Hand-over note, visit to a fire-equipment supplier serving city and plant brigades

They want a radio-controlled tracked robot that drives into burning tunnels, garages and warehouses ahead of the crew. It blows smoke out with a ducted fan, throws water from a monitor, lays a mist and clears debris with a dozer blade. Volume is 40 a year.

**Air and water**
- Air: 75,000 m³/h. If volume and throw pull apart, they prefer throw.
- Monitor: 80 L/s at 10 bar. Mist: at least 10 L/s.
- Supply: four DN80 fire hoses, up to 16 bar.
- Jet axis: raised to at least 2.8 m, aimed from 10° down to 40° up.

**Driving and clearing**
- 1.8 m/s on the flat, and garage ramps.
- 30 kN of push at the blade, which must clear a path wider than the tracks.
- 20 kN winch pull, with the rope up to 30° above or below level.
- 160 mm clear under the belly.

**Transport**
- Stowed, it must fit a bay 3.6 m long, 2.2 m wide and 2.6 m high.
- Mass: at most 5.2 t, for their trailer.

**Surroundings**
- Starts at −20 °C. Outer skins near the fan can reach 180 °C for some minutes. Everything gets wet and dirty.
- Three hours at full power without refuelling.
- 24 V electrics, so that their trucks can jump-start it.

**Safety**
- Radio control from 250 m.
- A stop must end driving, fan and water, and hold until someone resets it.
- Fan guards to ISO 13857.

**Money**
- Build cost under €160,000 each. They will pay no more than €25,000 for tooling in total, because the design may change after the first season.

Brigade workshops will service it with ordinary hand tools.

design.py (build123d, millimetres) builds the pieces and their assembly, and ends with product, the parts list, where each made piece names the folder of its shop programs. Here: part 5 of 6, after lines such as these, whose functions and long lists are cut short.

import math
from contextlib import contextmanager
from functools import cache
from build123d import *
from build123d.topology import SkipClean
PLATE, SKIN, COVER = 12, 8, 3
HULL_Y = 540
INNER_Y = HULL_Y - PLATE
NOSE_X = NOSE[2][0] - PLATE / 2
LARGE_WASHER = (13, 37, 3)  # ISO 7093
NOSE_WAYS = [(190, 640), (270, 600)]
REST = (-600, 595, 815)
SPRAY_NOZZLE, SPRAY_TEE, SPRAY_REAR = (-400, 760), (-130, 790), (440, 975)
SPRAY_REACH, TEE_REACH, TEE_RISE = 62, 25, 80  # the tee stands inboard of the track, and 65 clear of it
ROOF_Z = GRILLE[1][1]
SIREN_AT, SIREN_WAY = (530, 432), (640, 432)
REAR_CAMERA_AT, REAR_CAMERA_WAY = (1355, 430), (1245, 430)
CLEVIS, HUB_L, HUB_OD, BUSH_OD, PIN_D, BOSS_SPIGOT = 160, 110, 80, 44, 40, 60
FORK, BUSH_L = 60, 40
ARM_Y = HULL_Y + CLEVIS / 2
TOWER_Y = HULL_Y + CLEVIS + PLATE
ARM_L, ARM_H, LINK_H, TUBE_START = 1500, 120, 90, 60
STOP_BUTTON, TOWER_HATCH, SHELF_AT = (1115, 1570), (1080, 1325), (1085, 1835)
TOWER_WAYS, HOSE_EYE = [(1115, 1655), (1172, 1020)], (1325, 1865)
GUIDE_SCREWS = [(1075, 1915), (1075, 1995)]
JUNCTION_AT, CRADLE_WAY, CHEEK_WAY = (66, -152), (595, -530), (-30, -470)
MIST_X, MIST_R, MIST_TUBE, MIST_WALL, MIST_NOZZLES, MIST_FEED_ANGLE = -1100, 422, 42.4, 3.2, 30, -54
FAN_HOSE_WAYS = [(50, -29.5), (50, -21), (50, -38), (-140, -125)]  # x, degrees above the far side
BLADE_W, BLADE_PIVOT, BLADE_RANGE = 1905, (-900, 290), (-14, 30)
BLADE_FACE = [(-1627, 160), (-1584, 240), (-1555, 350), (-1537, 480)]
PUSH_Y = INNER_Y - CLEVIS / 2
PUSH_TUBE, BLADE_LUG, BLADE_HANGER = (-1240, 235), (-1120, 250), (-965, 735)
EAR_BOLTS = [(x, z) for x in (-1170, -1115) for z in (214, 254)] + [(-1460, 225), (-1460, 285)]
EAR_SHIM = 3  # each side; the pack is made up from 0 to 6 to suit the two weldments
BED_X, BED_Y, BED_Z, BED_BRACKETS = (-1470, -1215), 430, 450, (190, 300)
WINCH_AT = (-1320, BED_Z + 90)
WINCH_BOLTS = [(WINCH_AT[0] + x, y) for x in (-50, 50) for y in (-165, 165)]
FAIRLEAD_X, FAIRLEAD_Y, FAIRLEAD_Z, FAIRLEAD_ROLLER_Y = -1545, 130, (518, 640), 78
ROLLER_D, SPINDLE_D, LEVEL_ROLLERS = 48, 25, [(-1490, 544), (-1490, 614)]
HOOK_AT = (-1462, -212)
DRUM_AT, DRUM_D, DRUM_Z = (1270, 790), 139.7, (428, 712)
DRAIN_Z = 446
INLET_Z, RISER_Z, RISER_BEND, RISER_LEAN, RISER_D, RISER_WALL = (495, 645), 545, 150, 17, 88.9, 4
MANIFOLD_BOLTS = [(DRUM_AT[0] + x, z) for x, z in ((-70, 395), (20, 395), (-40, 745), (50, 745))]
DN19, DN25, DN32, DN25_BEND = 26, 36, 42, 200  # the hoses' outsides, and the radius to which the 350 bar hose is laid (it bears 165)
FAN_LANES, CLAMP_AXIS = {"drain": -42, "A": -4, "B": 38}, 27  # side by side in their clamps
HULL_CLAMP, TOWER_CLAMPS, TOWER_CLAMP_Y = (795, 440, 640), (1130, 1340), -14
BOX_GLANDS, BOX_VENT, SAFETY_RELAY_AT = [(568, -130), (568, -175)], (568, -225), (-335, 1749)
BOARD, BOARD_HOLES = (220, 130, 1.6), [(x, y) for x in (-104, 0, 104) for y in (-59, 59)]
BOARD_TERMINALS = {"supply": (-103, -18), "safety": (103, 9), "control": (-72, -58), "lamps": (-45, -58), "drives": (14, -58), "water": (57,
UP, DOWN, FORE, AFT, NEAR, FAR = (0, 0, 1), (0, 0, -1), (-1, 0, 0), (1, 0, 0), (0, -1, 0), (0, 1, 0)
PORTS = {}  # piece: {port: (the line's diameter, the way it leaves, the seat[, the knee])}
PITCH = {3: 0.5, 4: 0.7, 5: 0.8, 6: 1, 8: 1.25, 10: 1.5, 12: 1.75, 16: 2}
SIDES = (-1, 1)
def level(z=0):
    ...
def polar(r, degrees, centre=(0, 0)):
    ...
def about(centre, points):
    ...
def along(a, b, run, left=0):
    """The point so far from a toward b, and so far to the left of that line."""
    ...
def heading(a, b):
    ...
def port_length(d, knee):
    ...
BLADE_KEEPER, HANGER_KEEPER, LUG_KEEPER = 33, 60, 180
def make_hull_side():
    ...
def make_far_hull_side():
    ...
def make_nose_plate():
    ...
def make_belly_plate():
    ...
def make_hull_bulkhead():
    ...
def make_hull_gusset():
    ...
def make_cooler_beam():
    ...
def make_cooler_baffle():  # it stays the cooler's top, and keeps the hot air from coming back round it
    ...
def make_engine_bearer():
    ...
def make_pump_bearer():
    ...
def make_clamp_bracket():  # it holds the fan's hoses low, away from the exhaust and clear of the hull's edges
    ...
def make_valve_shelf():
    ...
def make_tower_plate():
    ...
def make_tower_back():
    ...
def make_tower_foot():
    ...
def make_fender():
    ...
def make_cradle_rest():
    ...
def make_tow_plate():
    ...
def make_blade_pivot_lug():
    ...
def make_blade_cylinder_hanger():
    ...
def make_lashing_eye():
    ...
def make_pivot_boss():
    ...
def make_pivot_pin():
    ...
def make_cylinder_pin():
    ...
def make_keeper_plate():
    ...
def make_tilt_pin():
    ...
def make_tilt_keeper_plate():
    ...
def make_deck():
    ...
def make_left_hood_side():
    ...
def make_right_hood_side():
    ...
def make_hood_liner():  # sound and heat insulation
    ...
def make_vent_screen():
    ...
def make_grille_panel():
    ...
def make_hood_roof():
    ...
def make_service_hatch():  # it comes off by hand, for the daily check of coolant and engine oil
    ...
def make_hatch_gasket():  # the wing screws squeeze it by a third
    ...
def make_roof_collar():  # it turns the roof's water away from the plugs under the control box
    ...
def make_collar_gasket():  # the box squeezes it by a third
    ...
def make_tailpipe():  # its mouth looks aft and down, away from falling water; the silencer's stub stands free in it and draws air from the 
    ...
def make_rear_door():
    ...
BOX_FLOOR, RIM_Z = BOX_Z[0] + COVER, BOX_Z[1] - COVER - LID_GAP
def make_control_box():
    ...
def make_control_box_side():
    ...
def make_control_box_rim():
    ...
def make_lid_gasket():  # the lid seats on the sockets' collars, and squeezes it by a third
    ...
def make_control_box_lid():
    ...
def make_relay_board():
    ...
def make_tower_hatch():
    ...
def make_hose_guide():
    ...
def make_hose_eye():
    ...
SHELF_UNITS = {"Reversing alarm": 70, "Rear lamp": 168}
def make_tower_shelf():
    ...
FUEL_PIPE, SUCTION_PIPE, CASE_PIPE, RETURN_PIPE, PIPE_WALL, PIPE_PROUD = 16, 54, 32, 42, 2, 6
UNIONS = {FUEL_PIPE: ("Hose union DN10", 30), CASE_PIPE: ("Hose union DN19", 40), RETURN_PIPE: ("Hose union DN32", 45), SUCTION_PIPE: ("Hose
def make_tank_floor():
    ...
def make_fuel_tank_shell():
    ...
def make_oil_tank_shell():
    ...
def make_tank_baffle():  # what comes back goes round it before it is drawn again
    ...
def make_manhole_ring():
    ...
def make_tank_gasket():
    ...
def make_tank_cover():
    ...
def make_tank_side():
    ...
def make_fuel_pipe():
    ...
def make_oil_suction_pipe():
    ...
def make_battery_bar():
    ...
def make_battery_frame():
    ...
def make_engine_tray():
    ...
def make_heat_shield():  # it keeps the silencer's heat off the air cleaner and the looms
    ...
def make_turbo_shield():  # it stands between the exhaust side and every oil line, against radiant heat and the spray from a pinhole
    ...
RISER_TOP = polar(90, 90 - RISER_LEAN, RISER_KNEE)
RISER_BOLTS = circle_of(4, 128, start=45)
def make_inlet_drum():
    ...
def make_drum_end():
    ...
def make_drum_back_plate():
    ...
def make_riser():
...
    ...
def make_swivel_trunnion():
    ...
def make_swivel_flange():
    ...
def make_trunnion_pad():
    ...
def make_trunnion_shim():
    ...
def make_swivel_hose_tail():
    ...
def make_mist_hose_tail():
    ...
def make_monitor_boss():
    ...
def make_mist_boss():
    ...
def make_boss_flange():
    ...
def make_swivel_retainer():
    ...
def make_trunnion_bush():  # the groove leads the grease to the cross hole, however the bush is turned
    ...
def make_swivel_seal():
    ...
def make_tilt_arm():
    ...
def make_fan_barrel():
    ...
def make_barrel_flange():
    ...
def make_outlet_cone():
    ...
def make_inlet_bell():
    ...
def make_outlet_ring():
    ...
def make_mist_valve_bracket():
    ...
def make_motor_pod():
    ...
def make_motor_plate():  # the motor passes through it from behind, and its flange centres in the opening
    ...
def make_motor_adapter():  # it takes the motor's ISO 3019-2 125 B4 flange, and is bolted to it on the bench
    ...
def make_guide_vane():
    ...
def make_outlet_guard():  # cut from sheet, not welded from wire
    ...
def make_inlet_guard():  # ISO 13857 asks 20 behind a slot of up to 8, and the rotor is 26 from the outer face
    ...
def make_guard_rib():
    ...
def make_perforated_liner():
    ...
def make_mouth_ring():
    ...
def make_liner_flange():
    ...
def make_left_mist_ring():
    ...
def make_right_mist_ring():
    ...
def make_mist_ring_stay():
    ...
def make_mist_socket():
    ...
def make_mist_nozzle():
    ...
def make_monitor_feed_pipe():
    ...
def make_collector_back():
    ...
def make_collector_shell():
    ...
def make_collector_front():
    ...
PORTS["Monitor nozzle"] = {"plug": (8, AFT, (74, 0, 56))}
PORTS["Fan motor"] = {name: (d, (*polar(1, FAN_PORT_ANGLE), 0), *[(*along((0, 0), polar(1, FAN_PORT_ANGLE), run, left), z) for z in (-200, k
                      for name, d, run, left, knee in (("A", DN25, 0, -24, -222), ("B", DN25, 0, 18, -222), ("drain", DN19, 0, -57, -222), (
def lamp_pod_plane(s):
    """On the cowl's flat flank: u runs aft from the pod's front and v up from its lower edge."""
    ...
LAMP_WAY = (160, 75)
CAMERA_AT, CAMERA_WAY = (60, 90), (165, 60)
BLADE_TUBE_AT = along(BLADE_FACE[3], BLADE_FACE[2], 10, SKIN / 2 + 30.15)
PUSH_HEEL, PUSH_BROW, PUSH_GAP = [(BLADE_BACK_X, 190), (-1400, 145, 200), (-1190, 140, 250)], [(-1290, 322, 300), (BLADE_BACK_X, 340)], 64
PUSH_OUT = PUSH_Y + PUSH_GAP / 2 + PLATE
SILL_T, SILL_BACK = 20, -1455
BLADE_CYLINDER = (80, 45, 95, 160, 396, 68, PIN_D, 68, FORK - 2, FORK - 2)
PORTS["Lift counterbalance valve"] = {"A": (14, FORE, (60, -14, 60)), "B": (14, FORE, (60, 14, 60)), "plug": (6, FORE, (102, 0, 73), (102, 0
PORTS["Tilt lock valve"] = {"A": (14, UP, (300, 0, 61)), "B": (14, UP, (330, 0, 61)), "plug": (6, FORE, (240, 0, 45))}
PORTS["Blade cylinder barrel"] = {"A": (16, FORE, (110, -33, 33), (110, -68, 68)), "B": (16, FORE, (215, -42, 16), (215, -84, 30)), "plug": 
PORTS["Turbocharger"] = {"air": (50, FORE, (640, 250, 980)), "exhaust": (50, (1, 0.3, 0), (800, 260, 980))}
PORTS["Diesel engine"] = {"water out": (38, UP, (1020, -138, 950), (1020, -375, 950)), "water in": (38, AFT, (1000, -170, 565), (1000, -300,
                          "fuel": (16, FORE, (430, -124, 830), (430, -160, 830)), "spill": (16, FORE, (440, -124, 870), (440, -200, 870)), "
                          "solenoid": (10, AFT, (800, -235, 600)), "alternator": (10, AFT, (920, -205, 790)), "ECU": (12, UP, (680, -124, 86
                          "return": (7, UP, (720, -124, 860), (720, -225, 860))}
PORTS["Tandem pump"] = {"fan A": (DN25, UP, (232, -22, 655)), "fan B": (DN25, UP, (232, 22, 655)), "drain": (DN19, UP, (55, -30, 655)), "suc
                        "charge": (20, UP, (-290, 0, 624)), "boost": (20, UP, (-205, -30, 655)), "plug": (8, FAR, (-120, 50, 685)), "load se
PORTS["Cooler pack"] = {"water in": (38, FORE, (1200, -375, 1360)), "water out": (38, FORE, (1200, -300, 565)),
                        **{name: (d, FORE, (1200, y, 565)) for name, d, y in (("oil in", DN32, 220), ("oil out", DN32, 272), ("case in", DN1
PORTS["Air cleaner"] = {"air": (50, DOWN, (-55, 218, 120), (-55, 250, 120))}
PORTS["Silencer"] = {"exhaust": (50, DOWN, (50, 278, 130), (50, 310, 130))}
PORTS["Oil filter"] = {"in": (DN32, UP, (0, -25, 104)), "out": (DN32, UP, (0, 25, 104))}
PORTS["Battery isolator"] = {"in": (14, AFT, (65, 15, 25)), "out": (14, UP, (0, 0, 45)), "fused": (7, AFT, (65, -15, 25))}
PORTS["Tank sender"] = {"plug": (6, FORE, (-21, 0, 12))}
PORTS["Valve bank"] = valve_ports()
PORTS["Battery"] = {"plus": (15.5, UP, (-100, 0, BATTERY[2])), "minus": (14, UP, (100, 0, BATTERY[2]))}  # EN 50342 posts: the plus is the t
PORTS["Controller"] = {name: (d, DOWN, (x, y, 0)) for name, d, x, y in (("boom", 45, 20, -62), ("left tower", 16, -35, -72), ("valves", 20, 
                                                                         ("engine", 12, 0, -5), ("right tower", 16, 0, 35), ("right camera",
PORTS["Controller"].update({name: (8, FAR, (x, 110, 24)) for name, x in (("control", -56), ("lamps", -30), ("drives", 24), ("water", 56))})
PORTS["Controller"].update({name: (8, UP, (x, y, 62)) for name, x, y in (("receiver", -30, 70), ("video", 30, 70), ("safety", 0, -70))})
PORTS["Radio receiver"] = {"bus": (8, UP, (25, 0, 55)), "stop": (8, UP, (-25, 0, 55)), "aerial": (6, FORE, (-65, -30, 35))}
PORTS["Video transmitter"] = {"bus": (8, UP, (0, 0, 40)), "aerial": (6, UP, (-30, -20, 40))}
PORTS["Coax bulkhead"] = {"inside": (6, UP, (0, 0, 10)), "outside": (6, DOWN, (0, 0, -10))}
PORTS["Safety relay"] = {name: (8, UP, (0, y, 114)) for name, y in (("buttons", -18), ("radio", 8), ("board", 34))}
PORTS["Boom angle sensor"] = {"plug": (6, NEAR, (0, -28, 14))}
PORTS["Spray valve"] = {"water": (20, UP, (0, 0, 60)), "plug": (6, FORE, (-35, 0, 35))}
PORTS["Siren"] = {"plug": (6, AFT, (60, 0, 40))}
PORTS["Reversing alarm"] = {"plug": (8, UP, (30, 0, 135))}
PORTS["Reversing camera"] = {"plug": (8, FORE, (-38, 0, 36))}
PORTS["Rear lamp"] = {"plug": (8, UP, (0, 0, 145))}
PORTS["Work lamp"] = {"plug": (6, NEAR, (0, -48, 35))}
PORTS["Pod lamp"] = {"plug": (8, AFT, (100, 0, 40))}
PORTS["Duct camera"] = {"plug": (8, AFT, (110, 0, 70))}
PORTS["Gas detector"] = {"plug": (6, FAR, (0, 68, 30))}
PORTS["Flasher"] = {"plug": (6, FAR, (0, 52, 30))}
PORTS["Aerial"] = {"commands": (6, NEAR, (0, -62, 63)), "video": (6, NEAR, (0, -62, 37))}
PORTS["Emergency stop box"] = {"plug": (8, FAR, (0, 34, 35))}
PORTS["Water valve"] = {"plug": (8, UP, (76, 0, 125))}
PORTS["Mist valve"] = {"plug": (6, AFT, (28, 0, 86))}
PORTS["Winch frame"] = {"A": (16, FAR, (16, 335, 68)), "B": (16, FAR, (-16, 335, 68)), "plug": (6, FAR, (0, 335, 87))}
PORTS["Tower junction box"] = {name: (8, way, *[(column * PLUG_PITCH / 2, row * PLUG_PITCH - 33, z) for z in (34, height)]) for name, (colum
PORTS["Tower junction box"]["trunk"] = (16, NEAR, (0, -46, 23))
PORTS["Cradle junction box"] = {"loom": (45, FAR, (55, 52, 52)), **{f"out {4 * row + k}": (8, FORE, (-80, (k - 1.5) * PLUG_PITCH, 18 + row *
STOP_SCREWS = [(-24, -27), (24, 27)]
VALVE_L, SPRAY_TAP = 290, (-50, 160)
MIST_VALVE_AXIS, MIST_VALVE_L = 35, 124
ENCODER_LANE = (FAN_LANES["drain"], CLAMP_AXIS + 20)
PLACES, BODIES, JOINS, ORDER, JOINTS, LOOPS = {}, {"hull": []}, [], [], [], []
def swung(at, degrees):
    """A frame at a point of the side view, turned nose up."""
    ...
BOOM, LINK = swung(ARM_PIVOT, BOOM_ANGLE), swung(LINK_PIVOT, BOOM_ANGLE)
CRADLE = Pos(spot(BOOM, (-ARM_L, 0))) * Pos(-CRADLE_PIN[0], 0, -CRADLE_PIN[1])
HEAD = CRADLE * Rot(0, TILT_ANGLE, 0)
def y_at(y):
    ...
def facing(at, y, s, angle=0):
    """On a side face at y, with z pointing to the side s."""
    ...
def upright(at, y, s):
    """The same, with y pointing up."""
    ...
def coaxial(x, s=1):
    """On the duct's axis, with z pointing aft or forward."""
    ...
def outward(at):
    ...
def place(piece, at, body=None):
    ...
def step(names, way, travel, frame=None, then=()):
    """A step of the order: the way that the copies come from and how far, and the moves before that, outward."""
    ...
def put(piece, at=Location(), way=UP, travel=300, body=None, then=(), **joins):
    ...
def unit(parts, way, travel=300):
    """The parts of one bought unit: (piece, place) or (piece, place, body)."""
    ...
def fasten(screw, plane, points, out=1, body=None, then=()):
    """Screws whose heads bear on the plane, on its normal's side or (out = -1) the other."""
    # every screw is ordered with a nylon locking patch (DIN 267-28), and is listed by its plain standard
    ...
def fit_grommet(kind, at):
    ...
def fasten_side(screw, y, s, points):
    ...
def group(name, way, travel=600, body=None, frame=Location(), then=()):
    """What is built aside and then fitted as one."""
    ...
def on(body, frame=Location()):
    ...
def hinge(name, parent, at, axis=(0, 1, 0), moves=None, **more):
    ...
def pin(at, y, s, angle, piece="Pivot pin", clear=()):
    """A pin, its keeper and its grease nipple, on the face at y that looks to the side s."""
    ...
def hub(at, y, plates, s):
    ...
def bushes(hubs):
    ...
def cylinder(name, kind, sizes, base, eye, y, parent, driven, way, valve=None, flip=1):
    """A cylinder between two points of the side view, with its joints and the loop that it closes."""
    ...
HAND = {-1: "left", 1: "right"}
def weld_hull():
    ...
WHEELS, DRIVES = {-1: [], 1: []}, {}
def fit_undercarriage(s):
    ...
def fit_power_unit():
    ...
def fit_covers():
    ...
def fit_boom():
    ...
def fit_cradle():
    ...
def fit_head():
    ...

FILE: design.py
def fit_blade():
    for y, z in NOSE_WAYS:
        fit_grommet("Nose", Pos(0, y, z) * coaxial(NOSE_X, -1))
    DRIVES["blade"] = cylinder("blade", "Blade", BLADE_CYLINDER, BLADE_HANGER, BLADE_LUG, 0, "hull", "blade", (-1, 0, -0.3))
    pin(BLADE_HANGER, FORK / 2 + PLATE, 1, HANGER_KEEPER, "Cylinder pin")
    with group("push frame", FORE, 600, "blade"):
        cross, hubs, brackets, rollers = put("Push tube", Pos(PUSH_TUBE[0], 0, PUSH_TUBE[1])), [], [], []
        for s in SIDES:
            put("Push lug", y_at(s * (FORK + PLATE) / 2), (0, s, 0), 520, weld=[cross])
            brackets += [put("Winch bed bracket", y_at(s * y), (0, s, 0), 340, weld=[cross]) for y in BED_BRACKETS]
            arms = [put("Push arm plate", y_at(s * (PUSH_Y + k * (PUSH_GAP + PLATE) / 2)), (0, s, 0), weld=[cross]) for k in SIDES]
            hubs.append(hub(BLADE_PIVOT, s * PUSH_Y, arms, s))
        bed = put("Winch bed", weld=brackets)
        with group("fairlead", UP, 300):
            sill = put("Fairlead sill", Pos(0, 0, FAIRLEAD_Z[0] - SILL_T / 2))
            web = put("Fairlead web", way=DOWN, weld=[sill])
            cheeks = [put("Fairlead cheek", y_at(s * (FAIRLEAD_Y + SKIN / 2)), (0, s, 0), weld=[sill, web]) for s in SIDES]
            put("Fairlead top", Pos(0, 0, FAIRLEAD_Z[1] + PLATE / 2), weld=cheeks)
        JOINS.extend([foot, bed, "weld"] for foot in (web, *cheeks))
        bushes(hubs)
        for s in SIDES:
            name, seat = f"{HAND[s]} fairlead roller", Pos(FAIRLEAD_X, s * FAIRLEAD_ROLLER_Y, FAIRLEAD_Z[0])
            with group(name, FORE, 100):
                put("Fairlead spindle", seat)
                put("Fairlead roller", seat, travel=140, body=name)
            rollers.append((name, seat.position, UP))
        for name, at in zip(("lower fairlead roller", "upper fairlead roller"), LEVEL_ROLLERS):
            put("Level roller", facing(at, 0, 1), AFT, 150, name)
            put("Level spindle", facing(at, 0, 1), FAR, 290)
            rollers.append((name, (at[0], 0, at[1]), FAR))
        for s in SIDES:
            y = s * (FAIRLEAD_Y + SKIN)
            step([place("M12 large washer", facing(at, y, s)) for at in LEVEL_ROLLERS], (0, s, 0), 10)
            fasten_side("M12x25 bolt", y + s * LARGE_WASHER[2], s, LEVEL_ROLLERS)
        fasten("M16x150 bolt", level(FAIRLEAD_Z[1] + PLATE), [(FAIRLEAD_X, s * FAIRLEAD_ROLLER_Y) for s in SIDES])
        put("Rope sign", Pos(LEVEL_ROLLERS[0][0], 0, FAIRLEAD_Z[1] + PLATE), glue=["Fairlead top-1"])
        centre = Pos(WINCH_AT[0], 0, WINCH_AT[1])
        DRIVES["winch"] = unit([("Winch frame", centre), ("Winch drum", centre, "winch drum")], UP)
        fasten("M10x25 bolt", level(BED_Z - SKIN), WINCH_BOLTS, -1)
    hinge("blade", "hull", (BLADE_PIVOT[0], 0, BLADE_PIVOT[1]), range=list(BLADE_RANGE))
    hinge("winch", "blade", centre.position, moves="winch drum")
    for name, at, axis in rollers:
        hinge(name, "blade", at, axis)
    for s in SIDES:
        pin(BLADE_PIVOT, s * (INNER_Y - CLEVIS - PLATE), -s, BLADE_KEEPER, clear=[(0, -90 * s, 0), (-150, 0, -150), (0, 0, -150)])
    with on("blade"):
        pin(BLADE_LUG, -FORK / 2 - PLATE, -1, LUG_KEEPER, "Cylinder pin", [(0, -30, 0), (0, 0, -300)])
        with group("blade", FORE, 600):
            board = put("Mouldboard")
            x, z = along(BLADE_FACE[0], BLADE_FACE[1], -40, SKIN / 2)
            nx, nz = polar(1, heading(*BLADE_FACE[:2]) + 90)
            put("Cutting edge", Location(Plane((x, 0, z), (0, -1, 0), (nx, 0, nz))), FORE, weld=[board])
            tube = put("Blade top tube", Pos(BLADE_TUBE_AT[0], 0, BLADE_TUBE_AT[1]), AFT, weld=[board])
            back = put("Blade back", way=(1, 0, -1), weld=[board, tube])
            for s in SIDES:
                put("Blade end plate", y_at(s * (BLADE_W - PLATE) / 2), (0, s, 0), weld=[board, back, tube])
                put("Blade ear", y_at(s * (PUSH_OUT + EAR_SHIM + PLATE / 2)), AFT, weld=[back])
                put("Side reflector", facing(BLADE_TUBE_AT, s * BLADE_W / 2, s), (0, s, 0), 30)
        for s in SIDES:
            put("Ear shim", y_at(s * (PUSH_OUT + EAR_SHIM / 2)), DOWN, 180)
            fasten_side("M12x30 bolt", s * (PUSH_OUT + EAR_SHIM + PLATE), s, EAR_BOLTS)
        put("Winch hook", Pos(*HOOK_AT, BED_Z), rests=[bed])  # it is also spliced to the rope, which draws it tight


def riser_top(s):
    return Pos(0, s * DRUM_AT[1], 0) * swung(RISER_TOP, RISER_LEAN)


def fit_flank(s):
    out, y = (0, s, 0), s * DRUM_AT[1]
    for at in TOWER_WAYS:
        fit_grommet("Plate", facing(at, s * TOWER_Y, s))
    with group(f"{HAND[s]} water inlet", out, 300):
        drum = put("Inlet drum", Pos(DRUM_AT[0], y, 0))
        ends = [put("Drum end", Pos(DRUM_AT[0], y, z + k * SKIN / 2) * Rot(0, 0, 90 - 90 * s), (0, 0, k), weld=[drum]) for k, z in zip(SIDES, DRUM_Z)]
        riser = put("Riser", y_at(y), FORE, 100, weld=[drum])
        put("Riser flange", riser_top(s), outward(riser_top(s)), weld=[riser])
        put("Drain cock", Pos(0, y, DRAIN_Z) * coaxial(DRUM_AT[0] - DRUM_D / 2, -1), FORE, 30, weld=[drum])
        put("Drum back plate", y_at(s * (TOWER_Y + SKIN / 2)), (0, -s, 0), weld=ends)
        put("Riser guard", y_at(y + s * (DRUM_D / 2 + 2)), out, weld=[drum])
        for z in INLET_Z:
            inlet = Pos(0, y, z) * coaxial(DRUM_AT[0])
            JOINS.append([unit([("Inlet coupling", inlet), ("Coupling cap", inlet)], AFT)[0], drum, "weld"])
        put("Water valve", riser_top(s), outward(riser_top(s)))
        fasten("M10x25 bolt", Plane(riser_top(s)).offset(12), RISER_BOLTS)
        tap = riser_top(s) * Pos(SPRAY_TAP[0], 0, SPRAY_TAP[1]) * Rot(0, -90, 0) * Rot(0, 0, 180)
        put("Spray valve", tap, outward(tap), 40)
    fasten_side("M12x20 bolt", s * (TOWER_Y + SKIN), s, MANIFOLD_BOLTS)
    with group(f"{HAND[s]} hose guide", out, 200):
        guide = put("Hose guide", y_at(s * (TOWER_Y + SKIN / 2)))
        put("Hose eye", Pos(HOSE_EYE[0], y, HOSE_EYE[1] - SKIN / 2) * Rot(90 - 90 * s, 0, 0), DOWN, 50, weld=[guide])
    fasten_side("M8x16 bolt", s * (TOWER_Y + SKIN), s, GUIDE_SCREWS)
    for piece, offset in SHELF_UNITS.items():
        seat = Pos(SHELF_AT[0], s * (TOWER_Y + offset), SHELF_AT[1])
        put(piece, seat * Pos(0, 0, -SKIN) * Rot(180, 0, 0), DOWN, 20, then=[(0, 250 * s, 0)])
        fasten("M8x20 bolt", Plane(seat), [(-25, 0), (25, 0)])
    seat = upright(STOP_BUTTON, s * TOWER_Y, s)
    unit([("Emergency stop box", seat), ("Emergency stop button", seat)], out)
    fasten_side("M4x60 cap screw", s * (TOWER_Y + 53), s, about(STOP_BUTTON, STOP_SCREWS))
    with group(f"{HAND[s]} tower hatch", out, 120):
        put("Tower hatch", Pos(TOWER_HATCH[0], s * (TOWER_Y + COVER / 2), TOWER_HATCH[1]))
        put("Tower junction box", upright(TOWER_HATCH, s * TOWER_Y, -s), (0, -s, 0), 50)
        fasten_side("M6x12 screw", s * (TOWER_Y + COVER), s, about(TOWER_HATCH, [(0, -20), (0, 20)]))
    fasten_side("M6x12 screw", s * (TOWER_Y + COVER), s, about(TOWER_HATCH, [(0, -70), (0, 70)]))
    for piece, seat in (("Spray end nozzle", facing(SPRAY_NOZZLE, s * HULL_Y, s, 90)), ("Spray tee", upright(SPRAY_TEE, s * HULL_Y, s)), ("Spray nozzle", upright(SPRAY_REAR, s * INNER_Y, s))):
        put(piece, seat, out, 20)
    put("Cradle buffer", Pos(REST[0], s * REST[1], REST[2]), travel=40)


def build():
    weld_hull()
    for s in SIDES:
        fit_undercarriage(s)
    fit_power_unit()
    fit_covers()
    fit_blade()
    fit_boom()
    for s in SIDES:
        fit_flank(s)
    fit_cradle()
    fit_head()


S355, S235, SS304 = "structural steel S355", "mild steel S235", "stainless steel 304"
RED, BLACK, GREY, CREAM, WHITE, ZINC = "#d0141c paint", "#23262c paint", "#62666e paint", "#e6e5d6 paint", "#f0f0ee paint", "zinc steel"
DRIVE = "track drive: self-shifting two-speed axial piston motor 51 cm3 with speed encoder, planetary gearbox 18.5:1, 4500 N m at the hub at 350 bar, double counterbalance valve, spring brake freed by the working pressure, face seals"
ENGINE = "turbo diesel engine, 4 cylinders, 3.6 L, 74.9 kW at 2300 rpm, SAE 4 housing, SAE 10 flywheel, front-mounted oil and fuel filters, raised oil filler, 24 V starter and 80 A alternator"
FAN_MOTOR = "axial piston motor 55 cm3, 350 bar, 3600 rpm, flushing valve, taper bearings, shaft seal, speed encoder, ISO 3019-2 125 B4 flange, 30 mm keyed shaft"
MONITOR = "fog and jet monitor nozzle with shut-off, 80 L/s at 10 bar, O-ring flange, 24 V 40 W screw actuator with encoder and end switches"
WINCH = "hydraulic winch 20 kN, orbital motor 80 cm3 with encoder, planetary gearbox 7.2:1, counterbalance valve, spring brake, 24 m of 10 mm rope"
LIFT_NAME = "hydraulic cylinder 63/35 x 320, 210 bar, counterbalance valve, mechanical rod lock, stroke encoder"
TILT_NAME = "hydraulic cylinder 40/25 x 370, 210 bar, lock valve, stroke encoder"
BLADE_NAME = "hydraulic cylinder 80/45 x 160, 210 bar, built-in lock valve, stroke encoder"
LAMP, POD_LAMP = "LED work lamp 24 V 18 W, glass lens, IP67", "LED flood lamp 24 V 40 W, glass lens, IP67"
CAMERA = "stabilised visible and thermal camera 24 V 12 W, IP67"
STOP = "sealed emergency stop box, 40 mm mushroom head, 2 NC, keyed M12 plug, IP67"
COUPLING = "DN80 fire hose coupling, weld end, with check valve, strainer and blank cap"


def threads(part, *sizes, pitch=None):
    """The threads of a bought part: its holes of these diameters, and its studs where the size is negative."""
    found = []
    for face in part.faces().filter_by(GeomType.CYLINDER):
        for size in sizes:
            if face.radius and abs(2 * face.radius - abs(size)) < 1e-3 and face.is_circular_convex == (size < 0):
                axis = face.axis_of_rotation
                runs = [(Vector(v) - axis.position).dot(axis.direction) for v in face.vertices()]
                found.append({"male": size < 0, "d": abs(size), "pitch": pitch or PITCH[abs(size)], "from": tuple(axis.position + axis.direction * min(runs)), "to": tuple(axis.position + axis.direction * max(runs))})
    return found


def made(folder, material, finish, **more):
    return {"folder": folder, "material": material, "finish": finish, **more}


def bought(name, material, finish, grams, thread_list=(), **more):
    return {"bought": name, "material": material, "finish": finish, "grams": grams, **more, **({"threads": thread_list} if thread_list else {})}


# Hoses and cables. A route is a list of corners, each on its body; the corners are rounded to the line's bend radius.
#
# Supply rails
#   24 V start: two 12 V 75 Ah batteries in series and the 80 A alternator, through the 250 A isolator, to the starter (earth return)
#   24 V feed, 40 A fuse in the isolator: 2 x 4 mm2 to the relay board's J1, with a return lead to the engine's earth. The board shares it out, each rail by a fuse and a lead of its own:
#     control, 10 A (6 A drawn), J3: controller, radio, video, cameras, encoders, senders, gas detector, the engine's ECU
#     lamps, 15 A (10.6 A), J4: flood, work and rear lamps, flasher, siren, reversing alarms
#     drives, 7.5 A (6 A), J5, through relays K1 and K2 in series: valve coils, the pump's swash control, the engine's run input
#     water, 7.5 A (4.8 A), J6, through K3 and K4 in series: water, mist and spray valves, monitor actuator
# Stop
#   Each stop button has a contact in both channels of the safety relay, and so has the radio's stop output. Its two outputs feed the coils of K1 and K3, and of K2 and K4 (J2, 2 A fuse).
#   The relays are force-guided, and their break contacts lie in its reset loop: it stays off after a stop until the operator resets it, and for good if a contact has welded.
#   Without current the spools centre, brakes and rod locks close, the engine stops, and the water valves spring shut.
# Drivers and inputs
#   track, lift, tilt, blade and winch: the valve bank's CAN node, 1.2 A a coil, by the valve bus; the working pressure frees the brakes and rod locks
#   track, blade and winch encoders, the tanks' senders and the pump's swash control (fan speed, 2600 rpm at most): plugs on the valve bank
#   lift encoders, boom angle, fan encoder, water and spray valves, rear lamps, reversing alarms, stop buttons: the tower boxes, by the tower trunks
#   tilt encoders, monitor actuator, mist valve, lamps, duct camera, gas detector and flasher: the cradle box's 3 A outputs, by the boom loom
#   siren, engine and reversing cameras: the controller's own plugs
#   radio and video transmitter: a coaxial lead from each one's aerial socket, through its bulkhead, to the aerial
# The stop loops and the cameras' video pass straight through the controller's case, which is the box's plug panel.
# Oil
#   open circuit: tank, load-sensing pump, valve bank, filter, cooler, tank; the bank signals its load to the pump by a hose of its own
#     160 L/min runs at 5.4 m/s in the DN25 pressure hose, and at 3.3 m/s in the DN32 returns
#     counterbalance valves on the track and winch motors hold back an overrunning load, so that the spring brakes only park
#   closed fan loop: the charge pump makes up through its filter what the motor's flushing valve bleeds off; that oil flows through motor case, pump case and case-oil cooler to the tank
#     143 L/min runs at 4.9 m/s in the DN25 hoses, and loses 1.8 bar in both; 10 L/min of flushing oil loses 0.5 bar in the DN19 drain when cold (200 cSt)
#     fire sleeves, which are not drawn, cover these hoses from the far link's clamp to the duct
#   the track motors' case drains join in the valve bank's leak gallery, which runs free to the tank

CABLES = []
HOSE, WIRE, BRAID, STEEL = "black rubber", "#17181b plastic", "#b4b2ad plastic", "steel"


def via(body, frame, *points):
    return [(body, (frame * Pos(*point)).position) for point in points]


def hull(*points):
    return via("hull", Location(), *points)


def on_copy(copy, *points):
    piece, number = copy.rsplit("-", 1)
    return via(next(name for name, copies in BODIES.items() if copy in copies), PLACES[piece][int(number) - 1], *points)


def mouth(copy, at, way, lead):
    """Where a line leaves a copy, and its first corner."""
    return on_copy(copy, at, Vector(at) + Vector(way).normalized() * lead)


def port(copy, name, lead=0):
    d, way, base, *knee = PORTS[copy.rsplit("-", 1)[0]][name]
    return mouth(copy, Vector(*(knee or [base])) + Vector(way) * port_length(d, knee), way, lead or 4.2 * d)


def cable(d, finish, start, *rest, radius=0):
    corners = start + [corner for part in rest[:-1] for corner in part] + rest[-1][::-1]
    legs = [b - a for (_, a), (_, b) in zip(corners, corners[1:])]
    ways = [leg.normalized() for leg in legs]
    wants = [0, *((radius or 4.2 * d) * math.tan(math.radians(a.get_angle(b)) / 2) for a, b in zip(ways, ways[1:])), 0]
    shares = [min(1, leg.length / (a + b + 1e-6)) for leg, a, b in zip(legs, wants, wants[1:])]
    through = [(*corners[0], ways[0])]
    for k, (body, at) in enumerate(corners[1:-1], 1):
        run, before, after = wants[k] * min(shares[k - 1:k + 1]), ways[k - 1], ways[k]
        cosine = math.cos(math.radians(before.get_angle(after)) / 2)
        middle = (at + (after - before) * (run * cosine / (2 + 2 * cosine)), (before + after).normalized())
        arc = [(at - before * run, before) if corners[k - 1][0] == body else middle, (at + after * run, after) if corners[k + 1][0] == body else middle]  # it hangs free between two bodies
        for point, way in arc:
            if min((point - other).length for other in (through[-1][1], corners[-1][1])) > d / 4:
                through.append((body, point, way))
    through.append((*corners[-1], ways[-1]))
    CABLES.append({"d": d, "finish": finish, "through": [[body, [round(v, 1) for v in at], [round(v, 4) for v in way]] for body, at, way in through]})


def lay_water(s, n):
    y = s * DRUM_AT[1]
    arch = via(f"{HAND[s]} link", Location(), (1010, y, 2420), (700, y, 2425), (440, y, 2400), (170, s * 730, 2450))
    cable(85, BRAID, mouth(f"Water valve-{n}", (0, 0, VALVE_L), UP, 500), hull((HOSE_EYE[0], y, 1760), (HOSE_EYE[0], y, 1990)), arch, mouth(f"Swivel hose tail-{n}", (0, 0, 80), UP, 1), radius=700)
    rear, tee, front = f"Spray nozzle-{n}", f"Spray tee-{n}", f"Spray end nozzle-{n}"
    cable(20, HOSE, port(f"Spray valve-{n}", "water"), hull((790, s * 765, 1100), (650, s * 722, 1065)), mouth(rear, (-42 * s, 0, SPRAY_REACH), (-s, 0, 0), 50), radius=200)
    cable(20, HOSE, mouth(rear, (42 * s, 0, SPRAY_REACH), (s, 0, 0), 90), hull((80, s * 575, 948)), mouth(tee, (-42 * s, TEE_RISE, TEE_REACH), (-s, 0, 0), 60), radius=200)
    cable(20, HOSE, mouth(tee, (42 * s, TEE_RISE, TEE_REACH), (s, 0, 0), 60), hull((SPRAY_NOZZLE[0], s * (HULL_Y + SPRAY_REACH), 878)), mouth(front, (42, 0, SPRAY_REACH), AFT, 1))

def lay_side(s, n):
    hand, box, motor, bank = HAND[s], f"Tower junction box-{n}", f"Travel motor-{n}", "Valve bank-1"
    for k, letter in zip(SIDES, "AB"):
        lane = lambda name: port(bank, f"{hand} {name} {letter}")[0][1].Z
        z = lane("track")
        cable(26, HOSE, port(bank, f"{hand} track {letter}", 480), hull((110, s * 140, z + 70), (235, s * 215, z + 140)), port(motor, "AB"[k * s > 0], 110))
        z, x, y = lane("lift"), 1035 + 10 * k, s * ARM_Y + 14 * k
        start = port(bank, f"{hand} lift {letter}")[:1]
        cable(14, HOSE, start + hull((-20, start[0][1].Y, z)), hull((-20, s * 465, z), (x, s * 465, z), (x, y, z), (x, y, 1000)), port(f"Lift counterbalance valve-{n}", "AB"[k > 0], 105))
        z, x, y = lane("tilt"), 1125 - 25 * s + 10 * k, s * (ARM_Y + 17 * k)
        start = port(bank, f"{hand} tilt {letter}")[:1]
        link = via(f"{hand} link", LINK, (35 - 25 * s, y, -105), (-90, y, -66), (-1300, y, -66), (-1420, y, -95))
        cradle = via("cradle", CRADLE, (-60, s * 606, CRADLE_WAY[1] + 9 * k), (-260, s * 440, -525 + 9 * k), (-390, s * 400, -505 + 15 * k), (-425, s * 480, -505 + 15 * k))
        cable(14, HOSE, start + hull((-38, start[0][1].Y, z)), hull((-38, s * 465, z), (x, s * 465, z), (x, y, z), (x, y, 1480)), link, cradle, port(f"Tilt lock valve-{n}", letter, 70))
    for name, d, z, y in (("drain", 12, 595, 360), ("encoder", 6, 574, 340)):
        cable(d, HOSE, port(bank, f"{name} {s}", 765), hull((267, s * y, z)), port(motor, name, 40))
    cable(6, WIRE, port(bank, f"sender {s}", 40), hull((-450, s * 275, 700)), port(f"Tank sender-{n}", "plug", 40))
    way, low = TOWER_WAYS
    for name, piece, z, x, reach in (("top 1", "Emergency stop box", -2, -8, 747), ("top 2", "Reversing alarm", -7, 8, 745), ("top 0", "Rear lamp", 8, 0, 745)):
        cable(8, WIRE, port(box, name, 50), hull((way[0] + 10 + x, s * 682, 1470), (way[0] + x, s * 670, way[1] - 90), (way[0] + x, s * 670, way[1] + z), (way[0] + x, s * reach, way[1] + z)), port(f"{piece}-{n}", "plug")[:1 if "stop" in piece else 2])
    cable(6, WIRE, port(box, "low 0", 110), hull((990, s * 665, 1130)), port(f"Lift counterbalance valve-{n}", "plug", 60))
    cable(8, WIRE, port(box, "low 1", 60), hull((low[0] + 6, s * 672, low[1]), (low[0] + 6, s * 725, low[1])), port(f"Water valve-{n}", "plug", 85))
    cable(6, WIRE, port(box, "low 2", 90), hull((low[0] - 6, s * 672, low[1] + 5), (low[0] - 6, s * 735, low[1] + 5), (1075, s * 726, 1110)), port(f"Spray valve-{n}", "plug", 50))
    down = hull((660, -420, 1420)) if s < 0 else hull((700, 470, 1460))
    cable(16, WIRE, port("Controller-1", f"{hand} tower", 110), down, hull((700, s * 440, 950), (1060, s * 420, 826), (1060, s * 677, 826)), port(box, "trunk", 200))
    x, y = REAR_CAMERA_WAY
    cable(8, WIRE, port("Controller-1", f"{hand} camera", 60), hull((820, s * y, 1544), (x, s * y, 1544), (x, s * y, ROOF_Z + COVER + 36)), port(f"Reversing camera-{n}", "plug")[:1])


def lay_power_unit():
    bank, pump, engine, cooler, isolator = "Valve bank-1", "Tandem pump-1", "Diesel engine-1", "Cooler pack-1", "Battery isolator-1"
    def union(pipe, number, lead):
        piece, length = UNIONS[pipe]
        return mouth(f"{piece}-{number}", (0, 0, length), UP, lead)
    cable(62, HOSE, union(SUCTION_PIPE, 1, 190), port(pump, "suction", 223))
    cable(DN25, HOSE, port(pump, "pressure", 80), port(bank, "pressure", 80), radius=DN25_BEND)
    cable(12, HOSE, port(bank, "load sense"), port(pump, "load sense"))
    cable(16, HOSE, port(bank, "leak", 58), union(FUEL_PIPE, 3, 70))
    cable(DN32, HOSE, port(bank, "return", 215), port("Oil filter-2", "in", 115))
    cable(DN32, HOSE, port("Oil filter-2", "out", 210), hull((395, 275, 815)), port(cooler, "oil in", 250))
    cable(DN32, HOSE, port(cooler, "oil out", 300), union(RETURN_PIPE, 1, 300))
    cable(DN19, HOSE, port(pump, "case", 110), hull((405, 275, 765)), port(cooler, "case in", 295))
    cable(DN19, HOSE, port(cooler, "case out", 300), union(CASE_PIPE, 1, 300))
    cable(20, HOSE, port(pump, "charge", 60), hull((-290, -195, 730)), port("Oil filter-1", "in", 95))
    cable(20, HOSE, port("Oil filter-1", "out", 65), hull((-215, -230, 805)), port(pump, "boost", 150))
    cable(16, HOSE, union(FUEL_PIPE, 1, 70), port(engine, "fuel", 130))
    cable(16, HOSE, union(FUEL_PIPE, 2, 110), port(engine, "spill"))
    cable(38, HOSE, port(engine, "water out", 200), port(cooler, "water in", 150))
    cable(38, HOSE, port(engine, "water in", 40), port(cooler, "water out", 40))
    cable(50, STEEL, port("Air cleaner-1", "air", 222), port("Turbocharger-1", "air")[:1])  # a steel elbow, since it runs beside the exhaust manifold; its rubber cuff sits up at the air cleaner
    cable(50, STEEL, port("Turbocharger-1", "exhaust")[:1], port("Silencer-1", "exhaust", 232))
    cable(14, WIRE, port("Battery-1", "plus", 70), port("Battery-2", "minus", 70))
    cable(14, "red plastic", port("Battery-2", "plus", 56), port(isolator, "in", 70))
    cable(14, WIRE, port("Battery-1", "minus", 56), hull((-380, -492, 723), (280, -492, 723), (330, -300, 660)), port(engine, "earth", 90))
    cable(14, "red plastic", port(isolator, "out", 60), hull((-760, 300, 770), (-760, -420, 770), (-660, -510, 723), (300, -510, 723), (370, -290, 700)), port(engine, "starter", 70))
    cable(10, "red plastic", port(engine, "solenoid", 150), port(engine, "alternator", 40))
    cable(20, WIRE, port("Controller-1", "valves", 120), hull((640, -360, 1380), (560, -345, 800), (250, -335, 775), (0, -320, 775), (-110, -235, 770)), port(bank, "bus", 135))
    cable(12, WIRE, port("Controller-1", "engine", 150), hull((680, -225, 1250)), port(engine, "ECU", 200))
    cable(8, WIRE, port(bank, "pump plug", 300), port(pump, "plug", 60))


def lay_control_box():
    def terminal(name, way, lead, pole=0):
        return mouth("Relay board-1", Vector(*BOARD_TERMINALS[name], BOARD[2] + 6) + Vector(way) * 4 + Vector(0, 5.08 * pole, 0), way, lead)
    (plus, minus), high = BOX_GLANDS, BOX_FLOOR + 70
    cable(7, "red plastic", port("Battery isolator-1", "fused", 200), hull((-400, 508, 723), (640, 500, 723), (640, 492, 1490), (*plus, 1500), (*plus, high), (545, 75, high)), terminal("supply", FORE, 48, 1))
    cable(7, WIRE, port("Diesel engine-1", "return", 380), hull((660, -215, 1450), (*minus, 1490), (*minus, high + 12), (528, 60, high + 12)), terminal("supply", FORE, 60, -1))
    cable(6, WIRE, port("Controller-1", "siren", 45), hull((*SIREN_WAY, 1560)), port("Siren-1", "plug", 38))
    for name in ("control", "lamps", "drives", "water"):
        cable(8, WIRE, port("Controller-1", name, 20), terminal(name, NEAR, 20))
    cable(8, WIRE, port("Controller-1", "receiver", 40), port("Radio receiver-1", "bus", 47))
    cable(8, WIRE, port("Controller-1", "video", 40), port("Video transmitter-1", "bus", 62))
    cable(8, WIRE, port("Controller-1", "safety", 41), port("Safety relay-1", "buttons", 60))
    cable(8, WIRE, port("Radio receiver-1", "stop", 74), hull((650, -250, 1757)), port("Safety relay-1", "radio", 60))
    cable(8, WIRE, port("Safety relay-1", "board", 270), hull((860, 50, 1720)), terminal("safety", AFT, 55))


def lay_blade():
    bank, near, far = "Valve bank-1", *NOSE_WAYS
    winch_loop = lambda wider, higher=0: via("blade", Location(), (-1190 + wider, 520 + wider, 610 + higher))  # the bow that lets the blade rise and fall
    for k, letter in zip(SIDES, "AB"):
        y, z = near[0] + 10 * k, near[1] + 8
        cable(16, HOSE, port(bank, f"blade {letter}", 130 - 40 * (k < 0) + 60 * (k > 0)), hull((-810, y, z), (-950 - 30 * k, y, z), (-942, 200 + 25 * k, 830 + 5 * k)), port("Blade cylinder barrel-1", letter, 170 if k < 0 else 305))
        y, z = far[0] + 10 * k, far[1] + 8
        cable(16, HOSE, port(bank, f"winch {letter}", 100 if k < 0 else 180), hull((-800, y, z), (-1000 - 10 * k, y, z)), winch_loop(10 * k), port("Winch frame-1", letter, 170 + 10 * k))
    cable(6, WIRE, port(bank, "blade plug", 120), hull((-830, near[0], near[1] - 14), (-960, near[0], near[1] - 14)), port("Blade cylinder barrel-1", "plug", 50))
    cable(6, WIRE, port(bank, "winch plug", 100), hull((-820, far[0], far[1] - 14), (-1000, far[0], far[1] - 14)), winch_loop(0, 18), port("Winch frame-1", "plug", 170))
    x, z = WINCH_AT
    drum = via("blade", Location(), (x, -20, z + 69), (x - 30, -20, z + 69), (LEVEL_ROLLERS[1][0] + 10, -20, 583))
    cable(10, STEEL, drum, via("blade", Location(), (FAIRLEAD_X - 50, -40, 575), (FAIRLEAD_X - 50, HOOK_AT[1] + 40, 560)), mouth("Winch hook-1", (12, 0, 54), (-1, 0, 1), 50))


def boom_run(y, z, out):
    """From the tower over the arm's pivot and along the arm, then out and up behind the cradle."""
    s = math.copysign(1, y)
    return (via("boom", BOOM, (z + 10, y, z + 15), (-120, y, z), (-730, y, z), (-860, y + s * 25, z + 55), (-1030, s * out, z - 30), (-1200, s * out, z - 58))
            + via("cradle", CRADLE, (z + 150, s * (out + 5), -640), (z + 112, s * (out + 25), -450)))


def lay_aerial():  # each radio has a 50 ohm lead of its own, through a bulkhead in the box's floor and along the top of the near link
    for n, (k, radio, plug, lead) in enumerate(((-1, "Radio receiver-1", "commands", 45), (1, "Video transmitter-1", "video", 30)), 1):
        bulkhead, y = f"Coax bulkhead-{n}", -ARM_Y - 17 * k
        cable(6, WIRE, port(radio, "aerial", lead), hull((498, -85, 1680)) if k < 0 else [], port(bulkhead, "inside", 45 if k < 0 else 63))
        tower = hull((600 + 5 * k, -330, 1500), (620, -460 - 4 * k, 1440), (730, -470 - 4 * k, 950), (1115 - 4 * k, -440 - 4 * k, 832), (1130 - 4 * k, -575, 832), (1130 - 4 * k, -575, 1640))
        link = via("left link", LINK, (70, y, 66), (-ARM_L - 30, y, 66))
        cradle = via("cradle", CRADLE, (-20, -600 - 5 * k, -300), (-75, -602 - 5 * k, -120), (-160, -602 - 5 * k, -120))
        cable(6, WIRE, port(bulkhead, "outside", 65), tower, link, cradle, port("Aerial-1", plug, 60))


def fan_clamp(number, name, *xs):
    """Points on a line's lane through one of the fan's hose clamps: 1 and 2 in the tower, 3 in the hull, 4 on the far link."""
    return on_copy(f"Fan hose clamp-{number}", *[(x, *(ENCODER_LANE if name == "encoder" else (FAN_LANES[name], CLAMP_AXIS))) for x in xs])


def lay_fan():  # along the top of the far link, whose clamp only guides them
    link = lambda *points: via("right link", LINK, *points)
    def to_head(name, y, high, straight, loop):
        bow = hull((1145, y + TOWER_CLAMP_Y, 1695), (1075, y + TOWER_CLAMP_Y, 1830)) + link((-330, y, 165 + high))
        return bow + fan_clamp(4, name, 80, -straight) + link(*loop)
    def in_duct(way, shift, *radii):
        x, angle = FAN_HOSE_WAYS[way]
        return via("head", HEAD, *[(x + shift, *polar(r, angle)) for r in radii])
    for way, (name, d, start, past_engine, into_tower, straight, loop, radii, lead) in enumerate((
            ("A", DN25, port("Tandem pump-1", "fan A", 235) + hull((270, 385, 900)), (170, -180), (1190, 590, 725, 230), 100, [(-1120, 955, 30), (-1305, 825, 140)], (475, 385), 100),
            ("B", DN25, port("Tandem pump-1", "fan B", 230) + hull((320, 365, 845)), (240, -290), (1190, 605, 720, 255), 85, [(-1125, 950, 145), (-1315, 845, 190)], (480, 185), 35),
            ("drain", DN19, port("Tandem pump-1", "drain", 145) + hull((165, 120, 800), (420, 315, 870)), (120, -230), (1155, 515, 715, 300), 75, [(-1175, 855, 100), (-1360, 750, 120)], (505, 375), 100))):
        tower = hull(into_tower[:3]) + fan_clamp(1, name, -into_tower[3]) + fan_clamp(2, name, 65)
        cable(d, HOSE, start, fan_clamp(3, name, *past_engine), tower, to_head(name, ARM_Y + FAN_LANES[name], 0, straight, loop), in_duct(way, 4 * (name == "drain"), *radii),
              port("Fan motor-1", name, lead), radius=DN25_BEND if d == DN25 else 120)
    cable(6, WIRE, port("Tower junction box-2", "side", 35), hull((1140, 545, 1440)), to_head("encoder", ARM_Y + FAN_LANES["drain"] - 18, 10, 75, [(-1175, 815, 110), (-1380, 730, 105)]),
          in_duct(2, -14, 530, 380), port("Fan motor-1", "encoder", 230), radius=60)


def lay_boom():
    box, on_cradle, on_head = "Cradle junction box-1", lambda *points: via("cradle", CRADLE, *points), lambda *points: via("head", HEAD, *points)
    cable(45, WIRE, port("Controller-1", "boom", 140), hull((760, -420, 1290), (895, -355, 690), (1135, -640, 690), (1105, -ARM_Y, 1300)), boom_run(-ARM_Y, 88, 712), port(box, "loom", 60))
    cable(6, WIRE, port("Tower junction box-2", "top 3", 45), hull((1135, 688, 1470)), via("boom", BOOM, (70, 684, 70)), port("Boom angle sensor-1", "plug", 26))
    inlet, outlet = (mouth("Mist valve-1", (k * MIST_VALVE_L / 2, 0, MIST_VALVE_AXIS), (k, 0, 0), 90) for k in (1, -1))
    cable(40, HOSE, mouth("Mist hose tail-1", (0, 0, 45), UP, 110), on_head((-110, *polar(535, -48)), (-175, *polar(545, -76))), inlet, radius=200)
    cable(40, HOSE, outlet, on_head((-800, *polar(455, MIST_FEED_ANGLE))), mouth("Mist hose tail-2", (0, 0, 45), UP, 60), radius=200)
    way = CRADLE_WAY[1]
    for piece, x, plug in (("Gas detector", -5, 11), ("Flasher", 5, 7)):
        cable(6, WIRE, port(box, f"out {plug}", 30), on_cradle((CHEEK_WAY[0] + x, -670, -290), (CHEEK_WAY[0] + x, -670, CHEEK_WAY[1]), (CHEEK_WAY[0] + x, -742, CHEEK_WAY[1])), port(f"{piece}-1", "plug"))
    for s, n in zip(SIDES, (1, 2)):
        for k, (piece, y, z) in enumerate((("Work lamp", 626, way), ("Tilt lock valve", 600, way - 17))):
            x = -75 + 10 * k
            cross = on_cradle((x + 40, -600, -580), (x + 40, -450, -580), (x, -300, -730), (x, 300, -730), (x + 40, 450, -580), (x + 40, y, -580)) if s > 0 else []
            cable(6, WIRE, port(box, f"out {(3, 2, 6, 10)[2 * k + n - 1]}", 55 - 8 * k), on_cradle((x, -670 + 10 * n, -270)), cross, on_cradle((x, s * y, z), (-160, s * y, z), *[(-165, s * 470, z - 20), (-262, s * 470, z - 60)][:2 * k]), port(f"{piece}-{n}", "plug", 30))
    def to_head(plug, k):  # what goes from the cradle to the head crosses close to the tilt axis, so that its length hardly changes
        return port(box, f"out {plug}", 40) + on_cradle((-70, -670, -190 - 9 * k)) + on_head((-10, -545, -225 - 9 * k), (-70, -480, -215 - 9 * k))
    def forward(k):
        return on_head((-200, -470 + 3 * k, -195 - 9 * k))
    def through_pod(s, v, *beyond):
        return via("head", HEAD * Location(lamp_pod_plane(s)), *[(u, w, -s * out) for u, w, out in ((LAMP_WAY[0], LAMP_WAY[1] + v, -38), *beyond)])
    cable(8, WIRE, to_head(0, 0), forward(0), on_head((-430, -492, -10)), through_pod(-1, 0), port("Pod lamp-1", "plug", 48))
    for k, plug in enumerate((4, 8), 1):
        over = forward(k) + on_head((-430, -485, -30 - 9 * k), *[(-590 - 10 * k, *polar(452, angle)) for angle in range(165, 10, -25)])
        if k == 1:
            cable(8, WIRE, to_head(plug, k), over, through_pod(1, -5), port("Pod lamp-2", "plug", 48))
        else:
            x, out = CAMERA_WAY
            cable(8, WIRE, to_head(plug, k), over, through_pod(1, 5, (LAMP_WAY[0], LAMP_WAY[1] + 5, 30), (x, 115, out), (x, 170, out)), port("Duct camera-1", "plug", 43))
    cable(6, WIRE, to_head(5, 3), on_head((-110, *polar(520, -143)), (-250, *polar(520, -112))), port("Mist valve-1", "plug", 60))
    x, angle = FAN_HOSE_WAYS[3]
    cable(8, WIRE, to_head(9, 4), on_head((-60, *polar(525, angle - 15)), (x, *polar(525, angle)), (x, *polar(150, angle)), (-330, 20, -70), (-850, 140, -38), (-958, 140, -38)), port("Monitor nozzle-1", "plug", 40))


def lay_cables():
    for n, s in enumerate(SIDES, 1):
        lay_water(s, n)
        lay_side(s, n)
    lay_power_unit()
    lay_control_box()
    lay_blade()
    lay_aerial()
    lay_fan()
    lay_boom()


if __name__ == "__main__":
    build()
    lay_cables()
    assembly = Compound(children=[
        *[at * make_hull_side() for at in PLACES["Hull side"]],  # Hull side
        *[at * make_far_hull_side() for at in PLACES["Far hull side"]],  # Far hull side
        *[at * make_nose_plate() for at in PLACES["Nose plate"]],  # Nose plate
        *[at * make_belly_plate() for at in PLACES["Belly plate"]],  # Belly plate
        *[at * make_hull_bulkhead() for at in PLACES["Hull bulkhead"]],  # Hull bulkhead
        *[at * make_hull_gusset() for at in PLACES["Hull gusset"]],  # Hull gusset
        *[at * make_cooler_beam() for at in PLACES["Cooler beam"]],  # Cooler beam
        *[at * make_cooler_baffle() for at in PLACES["Cooler baffle"]],  # Cooler baffle
        *[at * make_engine_bearer() for at in PLACES["Engine bearer"]],  # Engine bearer
        *[at * make_pump_bearer() for at in PLACES["Pump bearer"]],  # Pump bearer
        *[at * make_clamp_bracket() for at in PLACES["Clamp bracket"]],  # Clamp bracket
        *[at * make_valve_shelf() for at in PLACES["Valve shelf"]],  # Valve shelf
        *[at * make_tower_plate() for at in PLACES["Tower plate"]],  # Tower plate
        *[at * make_tower_back() for at in PLACES["Tower back"]],  # Tower back
        *[at * make_tower_foot() for at in PLACES["Tower foot"]],  # Tower foot
        *[at * make_fender() for at in PLACES["Fender"]],  # Fender
        *[at * make_cradle_rest() for at in PLACES["Cradle rest"]],  # Cradle rest
        *[at * make_tow_plate() for at in PLACES["Tow plate"]],  # Tow plate
        *[at * make_blade_pivot_lug() for at in PLACES["Blade pivot lug"]],  # Blade pivot lug
        *[at * make_blade_cylinder_hanger() for at in PLACES["Blade cylinder hanger"]],  # Blade cylinder hanger
        *[at * make_lashing_eye() for at in PLACES["Lashing eye"]],  # Lashing eye
        *[at * make_pivot_boss() for at in PLACES["Pivot boss"]],  # Pivot boss
        *[at * make_pivot_boss() for at in PLACES["Cradle boss"]],  # Cradle boss
        *[at * make_pivot_pin() for at in PLACES["Pivot pin"]],  # Pivot pin
        *[at * make_cylinder_pin() for at in PLACES["Cylinder pin"]],  # Cylinder pin
        *[at * make_keeper_plate() for at in PLACES["Keeper plate"]],  # Keeper plate
        *[at * make_keeper_plate() for at in PLACES["Boom keeper plate"]],  # Boom keeper plate
        *[at * make_tilt_pin() for at in PLACES["Tilt pin"]],  # Tilt pin
        *[at * make_tilt_keeper_plate() for at in PLACES["Tilt keeper plate"]],  # Tilt keeper plate
        *[at * make_deck() for at in PLACES["Deck"]],  # Deck
        *[at * make_left_hood_side() for at in PLACES["Left hood side"]],  # Left hood side
        *[at * make_right_hood_side() for at in PLACES["Right hood side"]],  # Right hood side
        *[at * make_hood_liner() for at in PLACES["Hood liner"]],  # Hood liner
        *[at * make_vent_screen() for at in PLACES["Vent screen"]],  # Vent screen
        *[at * make_grille_panel() for at in PLACES["Grille panel"]],  # Grille panel
        *[at * make_hood_roof() for at in PLACES["Hood roof"]],  # Hood roof
        *[at * make_service_hatch() for at in PLACES["Service hatch"]],  # Service hatch
        *[at * make_hatch_gasket() for at in PLACES["Hatch gasket"]],  # Hatch gasket
        *[at * make_roof_collar() for at in PLACES["Roof collar"]],  # Roof collar
        *[at * make_collar_gasket() for at in PLACES["Collar gasket"]],  # Collar gasket
        *[at * make_tailpipe() for at in PLACES["Tailpipe"]],  # Tailpipe
        *[at * make_rear_door() for at in PLACES["Rear door"]],  # Rear door
        *[at * make_control_box() for at in PLACES["Control box"]],  # Control box
        *[at * make_control_box_side() for at in PLACES["Control box side"]],  # Control box side
        *[at * make_control_box_rim() for at in PLACES["Control box rim"]],  # Control box rim
        *[at * make_lid_gasket() for at in PLACES["Lid gasket"]],  # Lid gasket
        *[at * make_control_box_lid() for at in PLACES["Control box lid"]],  # Control box lid
        *[at * make_relay_board() for at in PLACES["Relay board"]],  # Relay board
        *[at * make_tower_hatch() for at in PLACES["Tower hatch"]],  # Tower hatch
        *[at * make_hose_guide() for at in PLACES["Hose guide"]],  # Hose guide
        *[at * make_hose_eye() for at in PLACES["Hose eye"]],  # Hose eye
        *[at * make_tower_shelf() for at in PLACES["Tower shelf"]],  # Tower shelf
        *[at * make_tank_floor() for at in PLACES["Tank floor"]],  # Tank floor
        *[at * make_fuel_tank_shell() for at in PLACES["Fuel tank shell"]],  # Fuel tank shell
        *[at * make_oil_tank_shell() for at in PLACES["Oil tank shell"]],  # Oil tank shell
        *[at * make_tank_side() for at in PLACES["Tank side"]],  # Tank side
        *[at * make_tank_baffle() for at in PLACES["Tank baffle"]],  # Tank baffle
        *[at * make_manhole_ring() for at in PLACES["Manhole ring"]],  # Manhole ring
        *[at * make_tank_gasket() for at in PLACES["Tank gasket"]],  # Tank gasket
        *[at * make_tank_cover() for at in PLACES["Tank cover"]],  # Tank cover
        *[at * make_fuel_pipe() for at in PLACES["Fuel pipe"]],  # Fuel pipe
        *[at * make_oil_suction_pipe() for at in PLACES["Oil suction pipe"]],  # Oil suction pipe
        *[at * make_battery_bar() for at in PLACES["Battery bar"]],  # Battery bar
        *[at * make_battery_frame() for at in PLACES["Battery frame"]],  # Battery frame
        *[at * make_engine_tray() for at in PLACES["Engine tray"]],  # Engine tray
        *[at * make_heat_shield() for at in PLACES["Heat shield"]],  # Heat shield
        *[at * make_turbo_shield() for at in PLACES["Turbo shield"]],  # Turbo shield
        *[at * make_inlet_drum() for at in PLACES["Inlet drum"]],  # Inlet drum
        *[at * make_drum_end() for at in PLACES["Drum end"]],  # Drum end
        *[at * make_drum_back_plate() for at in PLACES["Drum back plate"]],  # Drum back plate
        *[at * make_riser() for at in PLACES["Riser"]],  # Riser
        *[at * make_riser_flange() for at in PLACES["Riser flange"]],  # Riser flange
        *[at * make_riser_guard() for at in PLACES["Riser guard"]],  # Riser guard
        *[at * make_outer_frame_plate() for at in PLACES["Outer frame plate"]],  # Outer frame plate
        *[at * make_inner_frame_plate() for at in PLACES["Inner frame plate"]],  # Inner frame plate
        *[at * make_frame_top() for at in PLACES["Frame top"]],  # Frame top
        *[at * make_frame_bulkhead() for at in PLACES["Frame bulkhead"]],  # Frame bulkhead
        *[at * make_fork_tie() for at in PLACES["Fork tie"]],  # Fork tie
        *[at * make_fork_rib() for at in PLACES["Fork rib"]],  # Fork rib
        *[at * make_yoke_guide() for at in PLACES["Yoke guide"]],  # Yoke guide
        *[at * make_yoke_arm() for at in PLACES["Yoke arm"]],  # Yoke arm
        *[at * make_yoke_crosshead() for at in PLACES["Yoke crosshead"]],  # Yoke crosshead
        *[at * make_guard_pad() for at in PLACES["Guard pad"]],  # Guard pad
        *[at * make_left_idler_guard() for at in PLACES["Left idler guard"]],  # Left idler guard
        *[at * make_right_idler_guard() for at in PLACES["Right idler guard"]],  # Right idler guard
        *[at * make_grease_cover() for at in PLACES["Grease cover"]],  # Grease cover
        *[at * make_outrigger() for at in PLACES["Outrigger"]],  # Outrigger
        *[at * make_outrigger_pad() for at in PLACES["Outrigger pad"]],  # Outrigger pad
        *[at * make_drive_housing() for at in PLACES["Drive housing"]],  # Drive housing
        *[at * make_drive_flange() for at in PLACES["Drive flange"]],  # Drive flange
        *[at * make_sprocket() for at in PLACES["Sprocket"]],  # Sprocket
        *[at * make_axle_sleeve() for at in PLACES["Axle sleeve"]],  # Axle sleeve
        *[at * make_yoke_sleeve() for at in PLACES["Yoke sleeve"]],  # Yoke sleeve
        *[at * make_track() for at in PLACES["Track"]],  # Track
        *[at * make_roller_axle() for at in PLACES["Roller axle"]],  # Roller axle
        *[at * make_track_roller() for at in PLACES["Track roller"]],  # Track roller
        *[at * make_rear_idler_axle() for at in PLACES["Rear idler axle"]],  # Rear idler axle
        *[at * make_rear_idler() for at in PLACES["Rear idler"]],  # Rear idler
        *[at * make_front_idler_axle() for at in PLACES["Front idler axle"]],  # Front idler axle
        *[at * make_front_idler() for at in PLACES["Front idler"]],  # Front idler
        *[at * make_track_tensioner() for at in PLACES["Track tensioner"]],  # Track tensioner
        *[at * make_travel_motor() for at in PLACES["Travel motor"]],  # Travel motor
        *[at * make_planetary_hub() for at in PLACES["Planetary hub"]],  # Planetary hub
        *[at * make_arm_tube() for at in PLACES["Arm tube"]],  # Arm tube
        *[at * make_link_tube() for at in PLACES["Link tube"]],  # Link tube
        *[at * make_arm_cheek() for at in PLACES["Arm cheek"]],  # Arm cheek
        *[at * make_eye_plate() for at in PLACES["Eye plate"]],  # Eye plate
        *[at * make_pivot_hub() for at in PLACES["Pivot hub"]],  # Pivot hub
        *[at * make_boom_cross_tube() for at in PLACES["Boom cross tube"]],  # Boom cross tube
        *[at * make_left_cheek() for at in PLACES["Left cheek"]],  # Left cheek
        *[at * make_right_cheek() for at in PLACES["Right cheek"]],  # Right cheek
        *[at * make_inner_cheek() for at in PLACES["Inner cheek"]],  # Inner cheek
        *[at * make_cradle_plate() for at in PLACES["Cradle plate"]],  # Cradle plate
        *[at * make_cradle_beam() for at in PLACES["Cradle beam"]],  # Cradle beam
        *[at * make_cradle_foot() for at in PLACES["Cradle foot"]],  # Cradle foot
        *[at * make_tilt_lug_base() for at in PLACES["Tilt lug base"]],  # Tilt lug base
        *[at * make_tilt_lug() for at in PLACES["Tilt lug"]],  # Tilt lug
        *[at * make_lashing_plate() for at in PLACES["Lashing plate"]],  # Lashing plate
        *[at * make_lashing_lug() for at in PLACES["Lashing lug"]],  # Lashing lug
        *[at * make_aerial_plate() for at in PLACES["Aerial plate"]],  # Aerial plate
        *[at * make_loom_guard() for at in PLACES["Loom guard"]],  # Loom guard
        *[at * make_swivel_trunnion() for at in PLACES["Swivel trunnion"]],  # Swivel trunnion
        *[at * make_swivel_flange() for at in PLACES["Swivel flange"]],  # Swivel flange
        *[at * make_trunnion_pad() for at in PLACES["Trunnion pad"]],  # Trunnion pad
        *[at * make_trunnion_shim() for at in PLACES["Trunnion shim"]],  # Trunnion shim
        *[at * make_swivel_hose_tail() for at in PLACES["Swivel hose tail"]],  # Swivel hose tail
        *[at * make_mist_hose_tail() for at in PLACES["Mist hose tail"]],  # Mist hose tail
        *[at * make_monitor_boss() for at in PLACES["Monitor boss"]],  # Monitor boss
        *[at * make_mist_boss() for at in PLACES["Mist boss"]],  # Mist boss
        *[at * make_boss_flange() for at in PLACES["Boss flange"]],  # Boss flange
        *[at * make_swivel_retainer() for at in PLACES["Swivel retainer"]],  # Swivel retainer
        *[at * make_trunnion_bush() for at in PLACES["Trunnion bush"]],  # Trunnion bush
        *[at * make_swivel_seal() for at in PLACES["Swivel seal"]],  # Swivel seal
        *[at * make_tilt_arm() for at in PLACES["Tilt arm"]],  # Tilt arm
        *[at * make_fan_barrel() for at in PLACES["Fan barrel"]],  # Fan barrel
        *[at * make_barrel_flange() for at in PLACES["Barrel flange"]],  # Barrel flange
        *[at * make_outlet_cone() for at in PLACES["Outlet cone"]],  # Outlet cone
        *[at * make_inlet_bell() for at in PLACES["Inlet bell"]],  # Inlet bell
        *[at * make_outlet_ring() for at in PLACES["Outlet ring"]],  # Outlet ring
        *[at * make_mist_valve_bracket() for at in PLACES["Mist valve bracket"]],  # Mist valve bracket
        *[at * make_motor_pod() for at in PLACES["Motor pod"]],  # Motor pod
        *[at * make_motor_plate() for at in PLACES["Motor plate"]],  # Motor plate
        *[at * make_motor_adapter() for at in PLACES["Motor adapter"]],  # Motor adapter
        *[at * make_guide_vane() for at in PLACES["Guide vane"]],  # Guide vane
        *[at * make_outlet_guard() for at in PLACES["Outlet guard"]],  # Outlet guard
        *[at * make_inlet_guard() for at in PLACES["Inlet guard"]],  # Inlet guard
        *[at * make_guard_rib() for at in PLACES["Guard rib"]],  # Guard rib
        *[at * make_perforated_liner() for at in PLACES["Perforated liner"]],  # Perforated liner
        *[at * make_mouth_ring() for at in PLACES["Mouth ring"]],  # Mouth ring
        *[at * make_liner_flange() for at in PLACES["Liner flange"]],  # Liner flange
        *[at * make_left_mist_ring() for at in PLACES["Left mist ring"]],  # Left mist ring
        *[at * make_right_mist_ring() for at in PLACES["Right mist ring"]],  # Right mist ring
        *[at * make_mist_ring_stay() for at in PLACES["Mist ring stay"]],  # Mist ring stay
        *[at * make_mist_socket() for at in PLACES["Mist socket"]],  # Mist socket
        *[at * make_mist_nozzle() for at in PLACES["Mist nozzle"]],  # Mist nozzle
        *[at * make_monitor_feed_pipe() for at in PLACES["Monitor feed pipe"]],  # Monitor feed pipe
        *[at * make_collector_back() for at in PLACES["Collector back"]],  # Collector back
        *[at * make_collector_shell() for at in PLACES["Collector shell"]],  # Collector shell
        *[at * make_collector_front() for at in PLACES["Collector front"]],  # Collector front
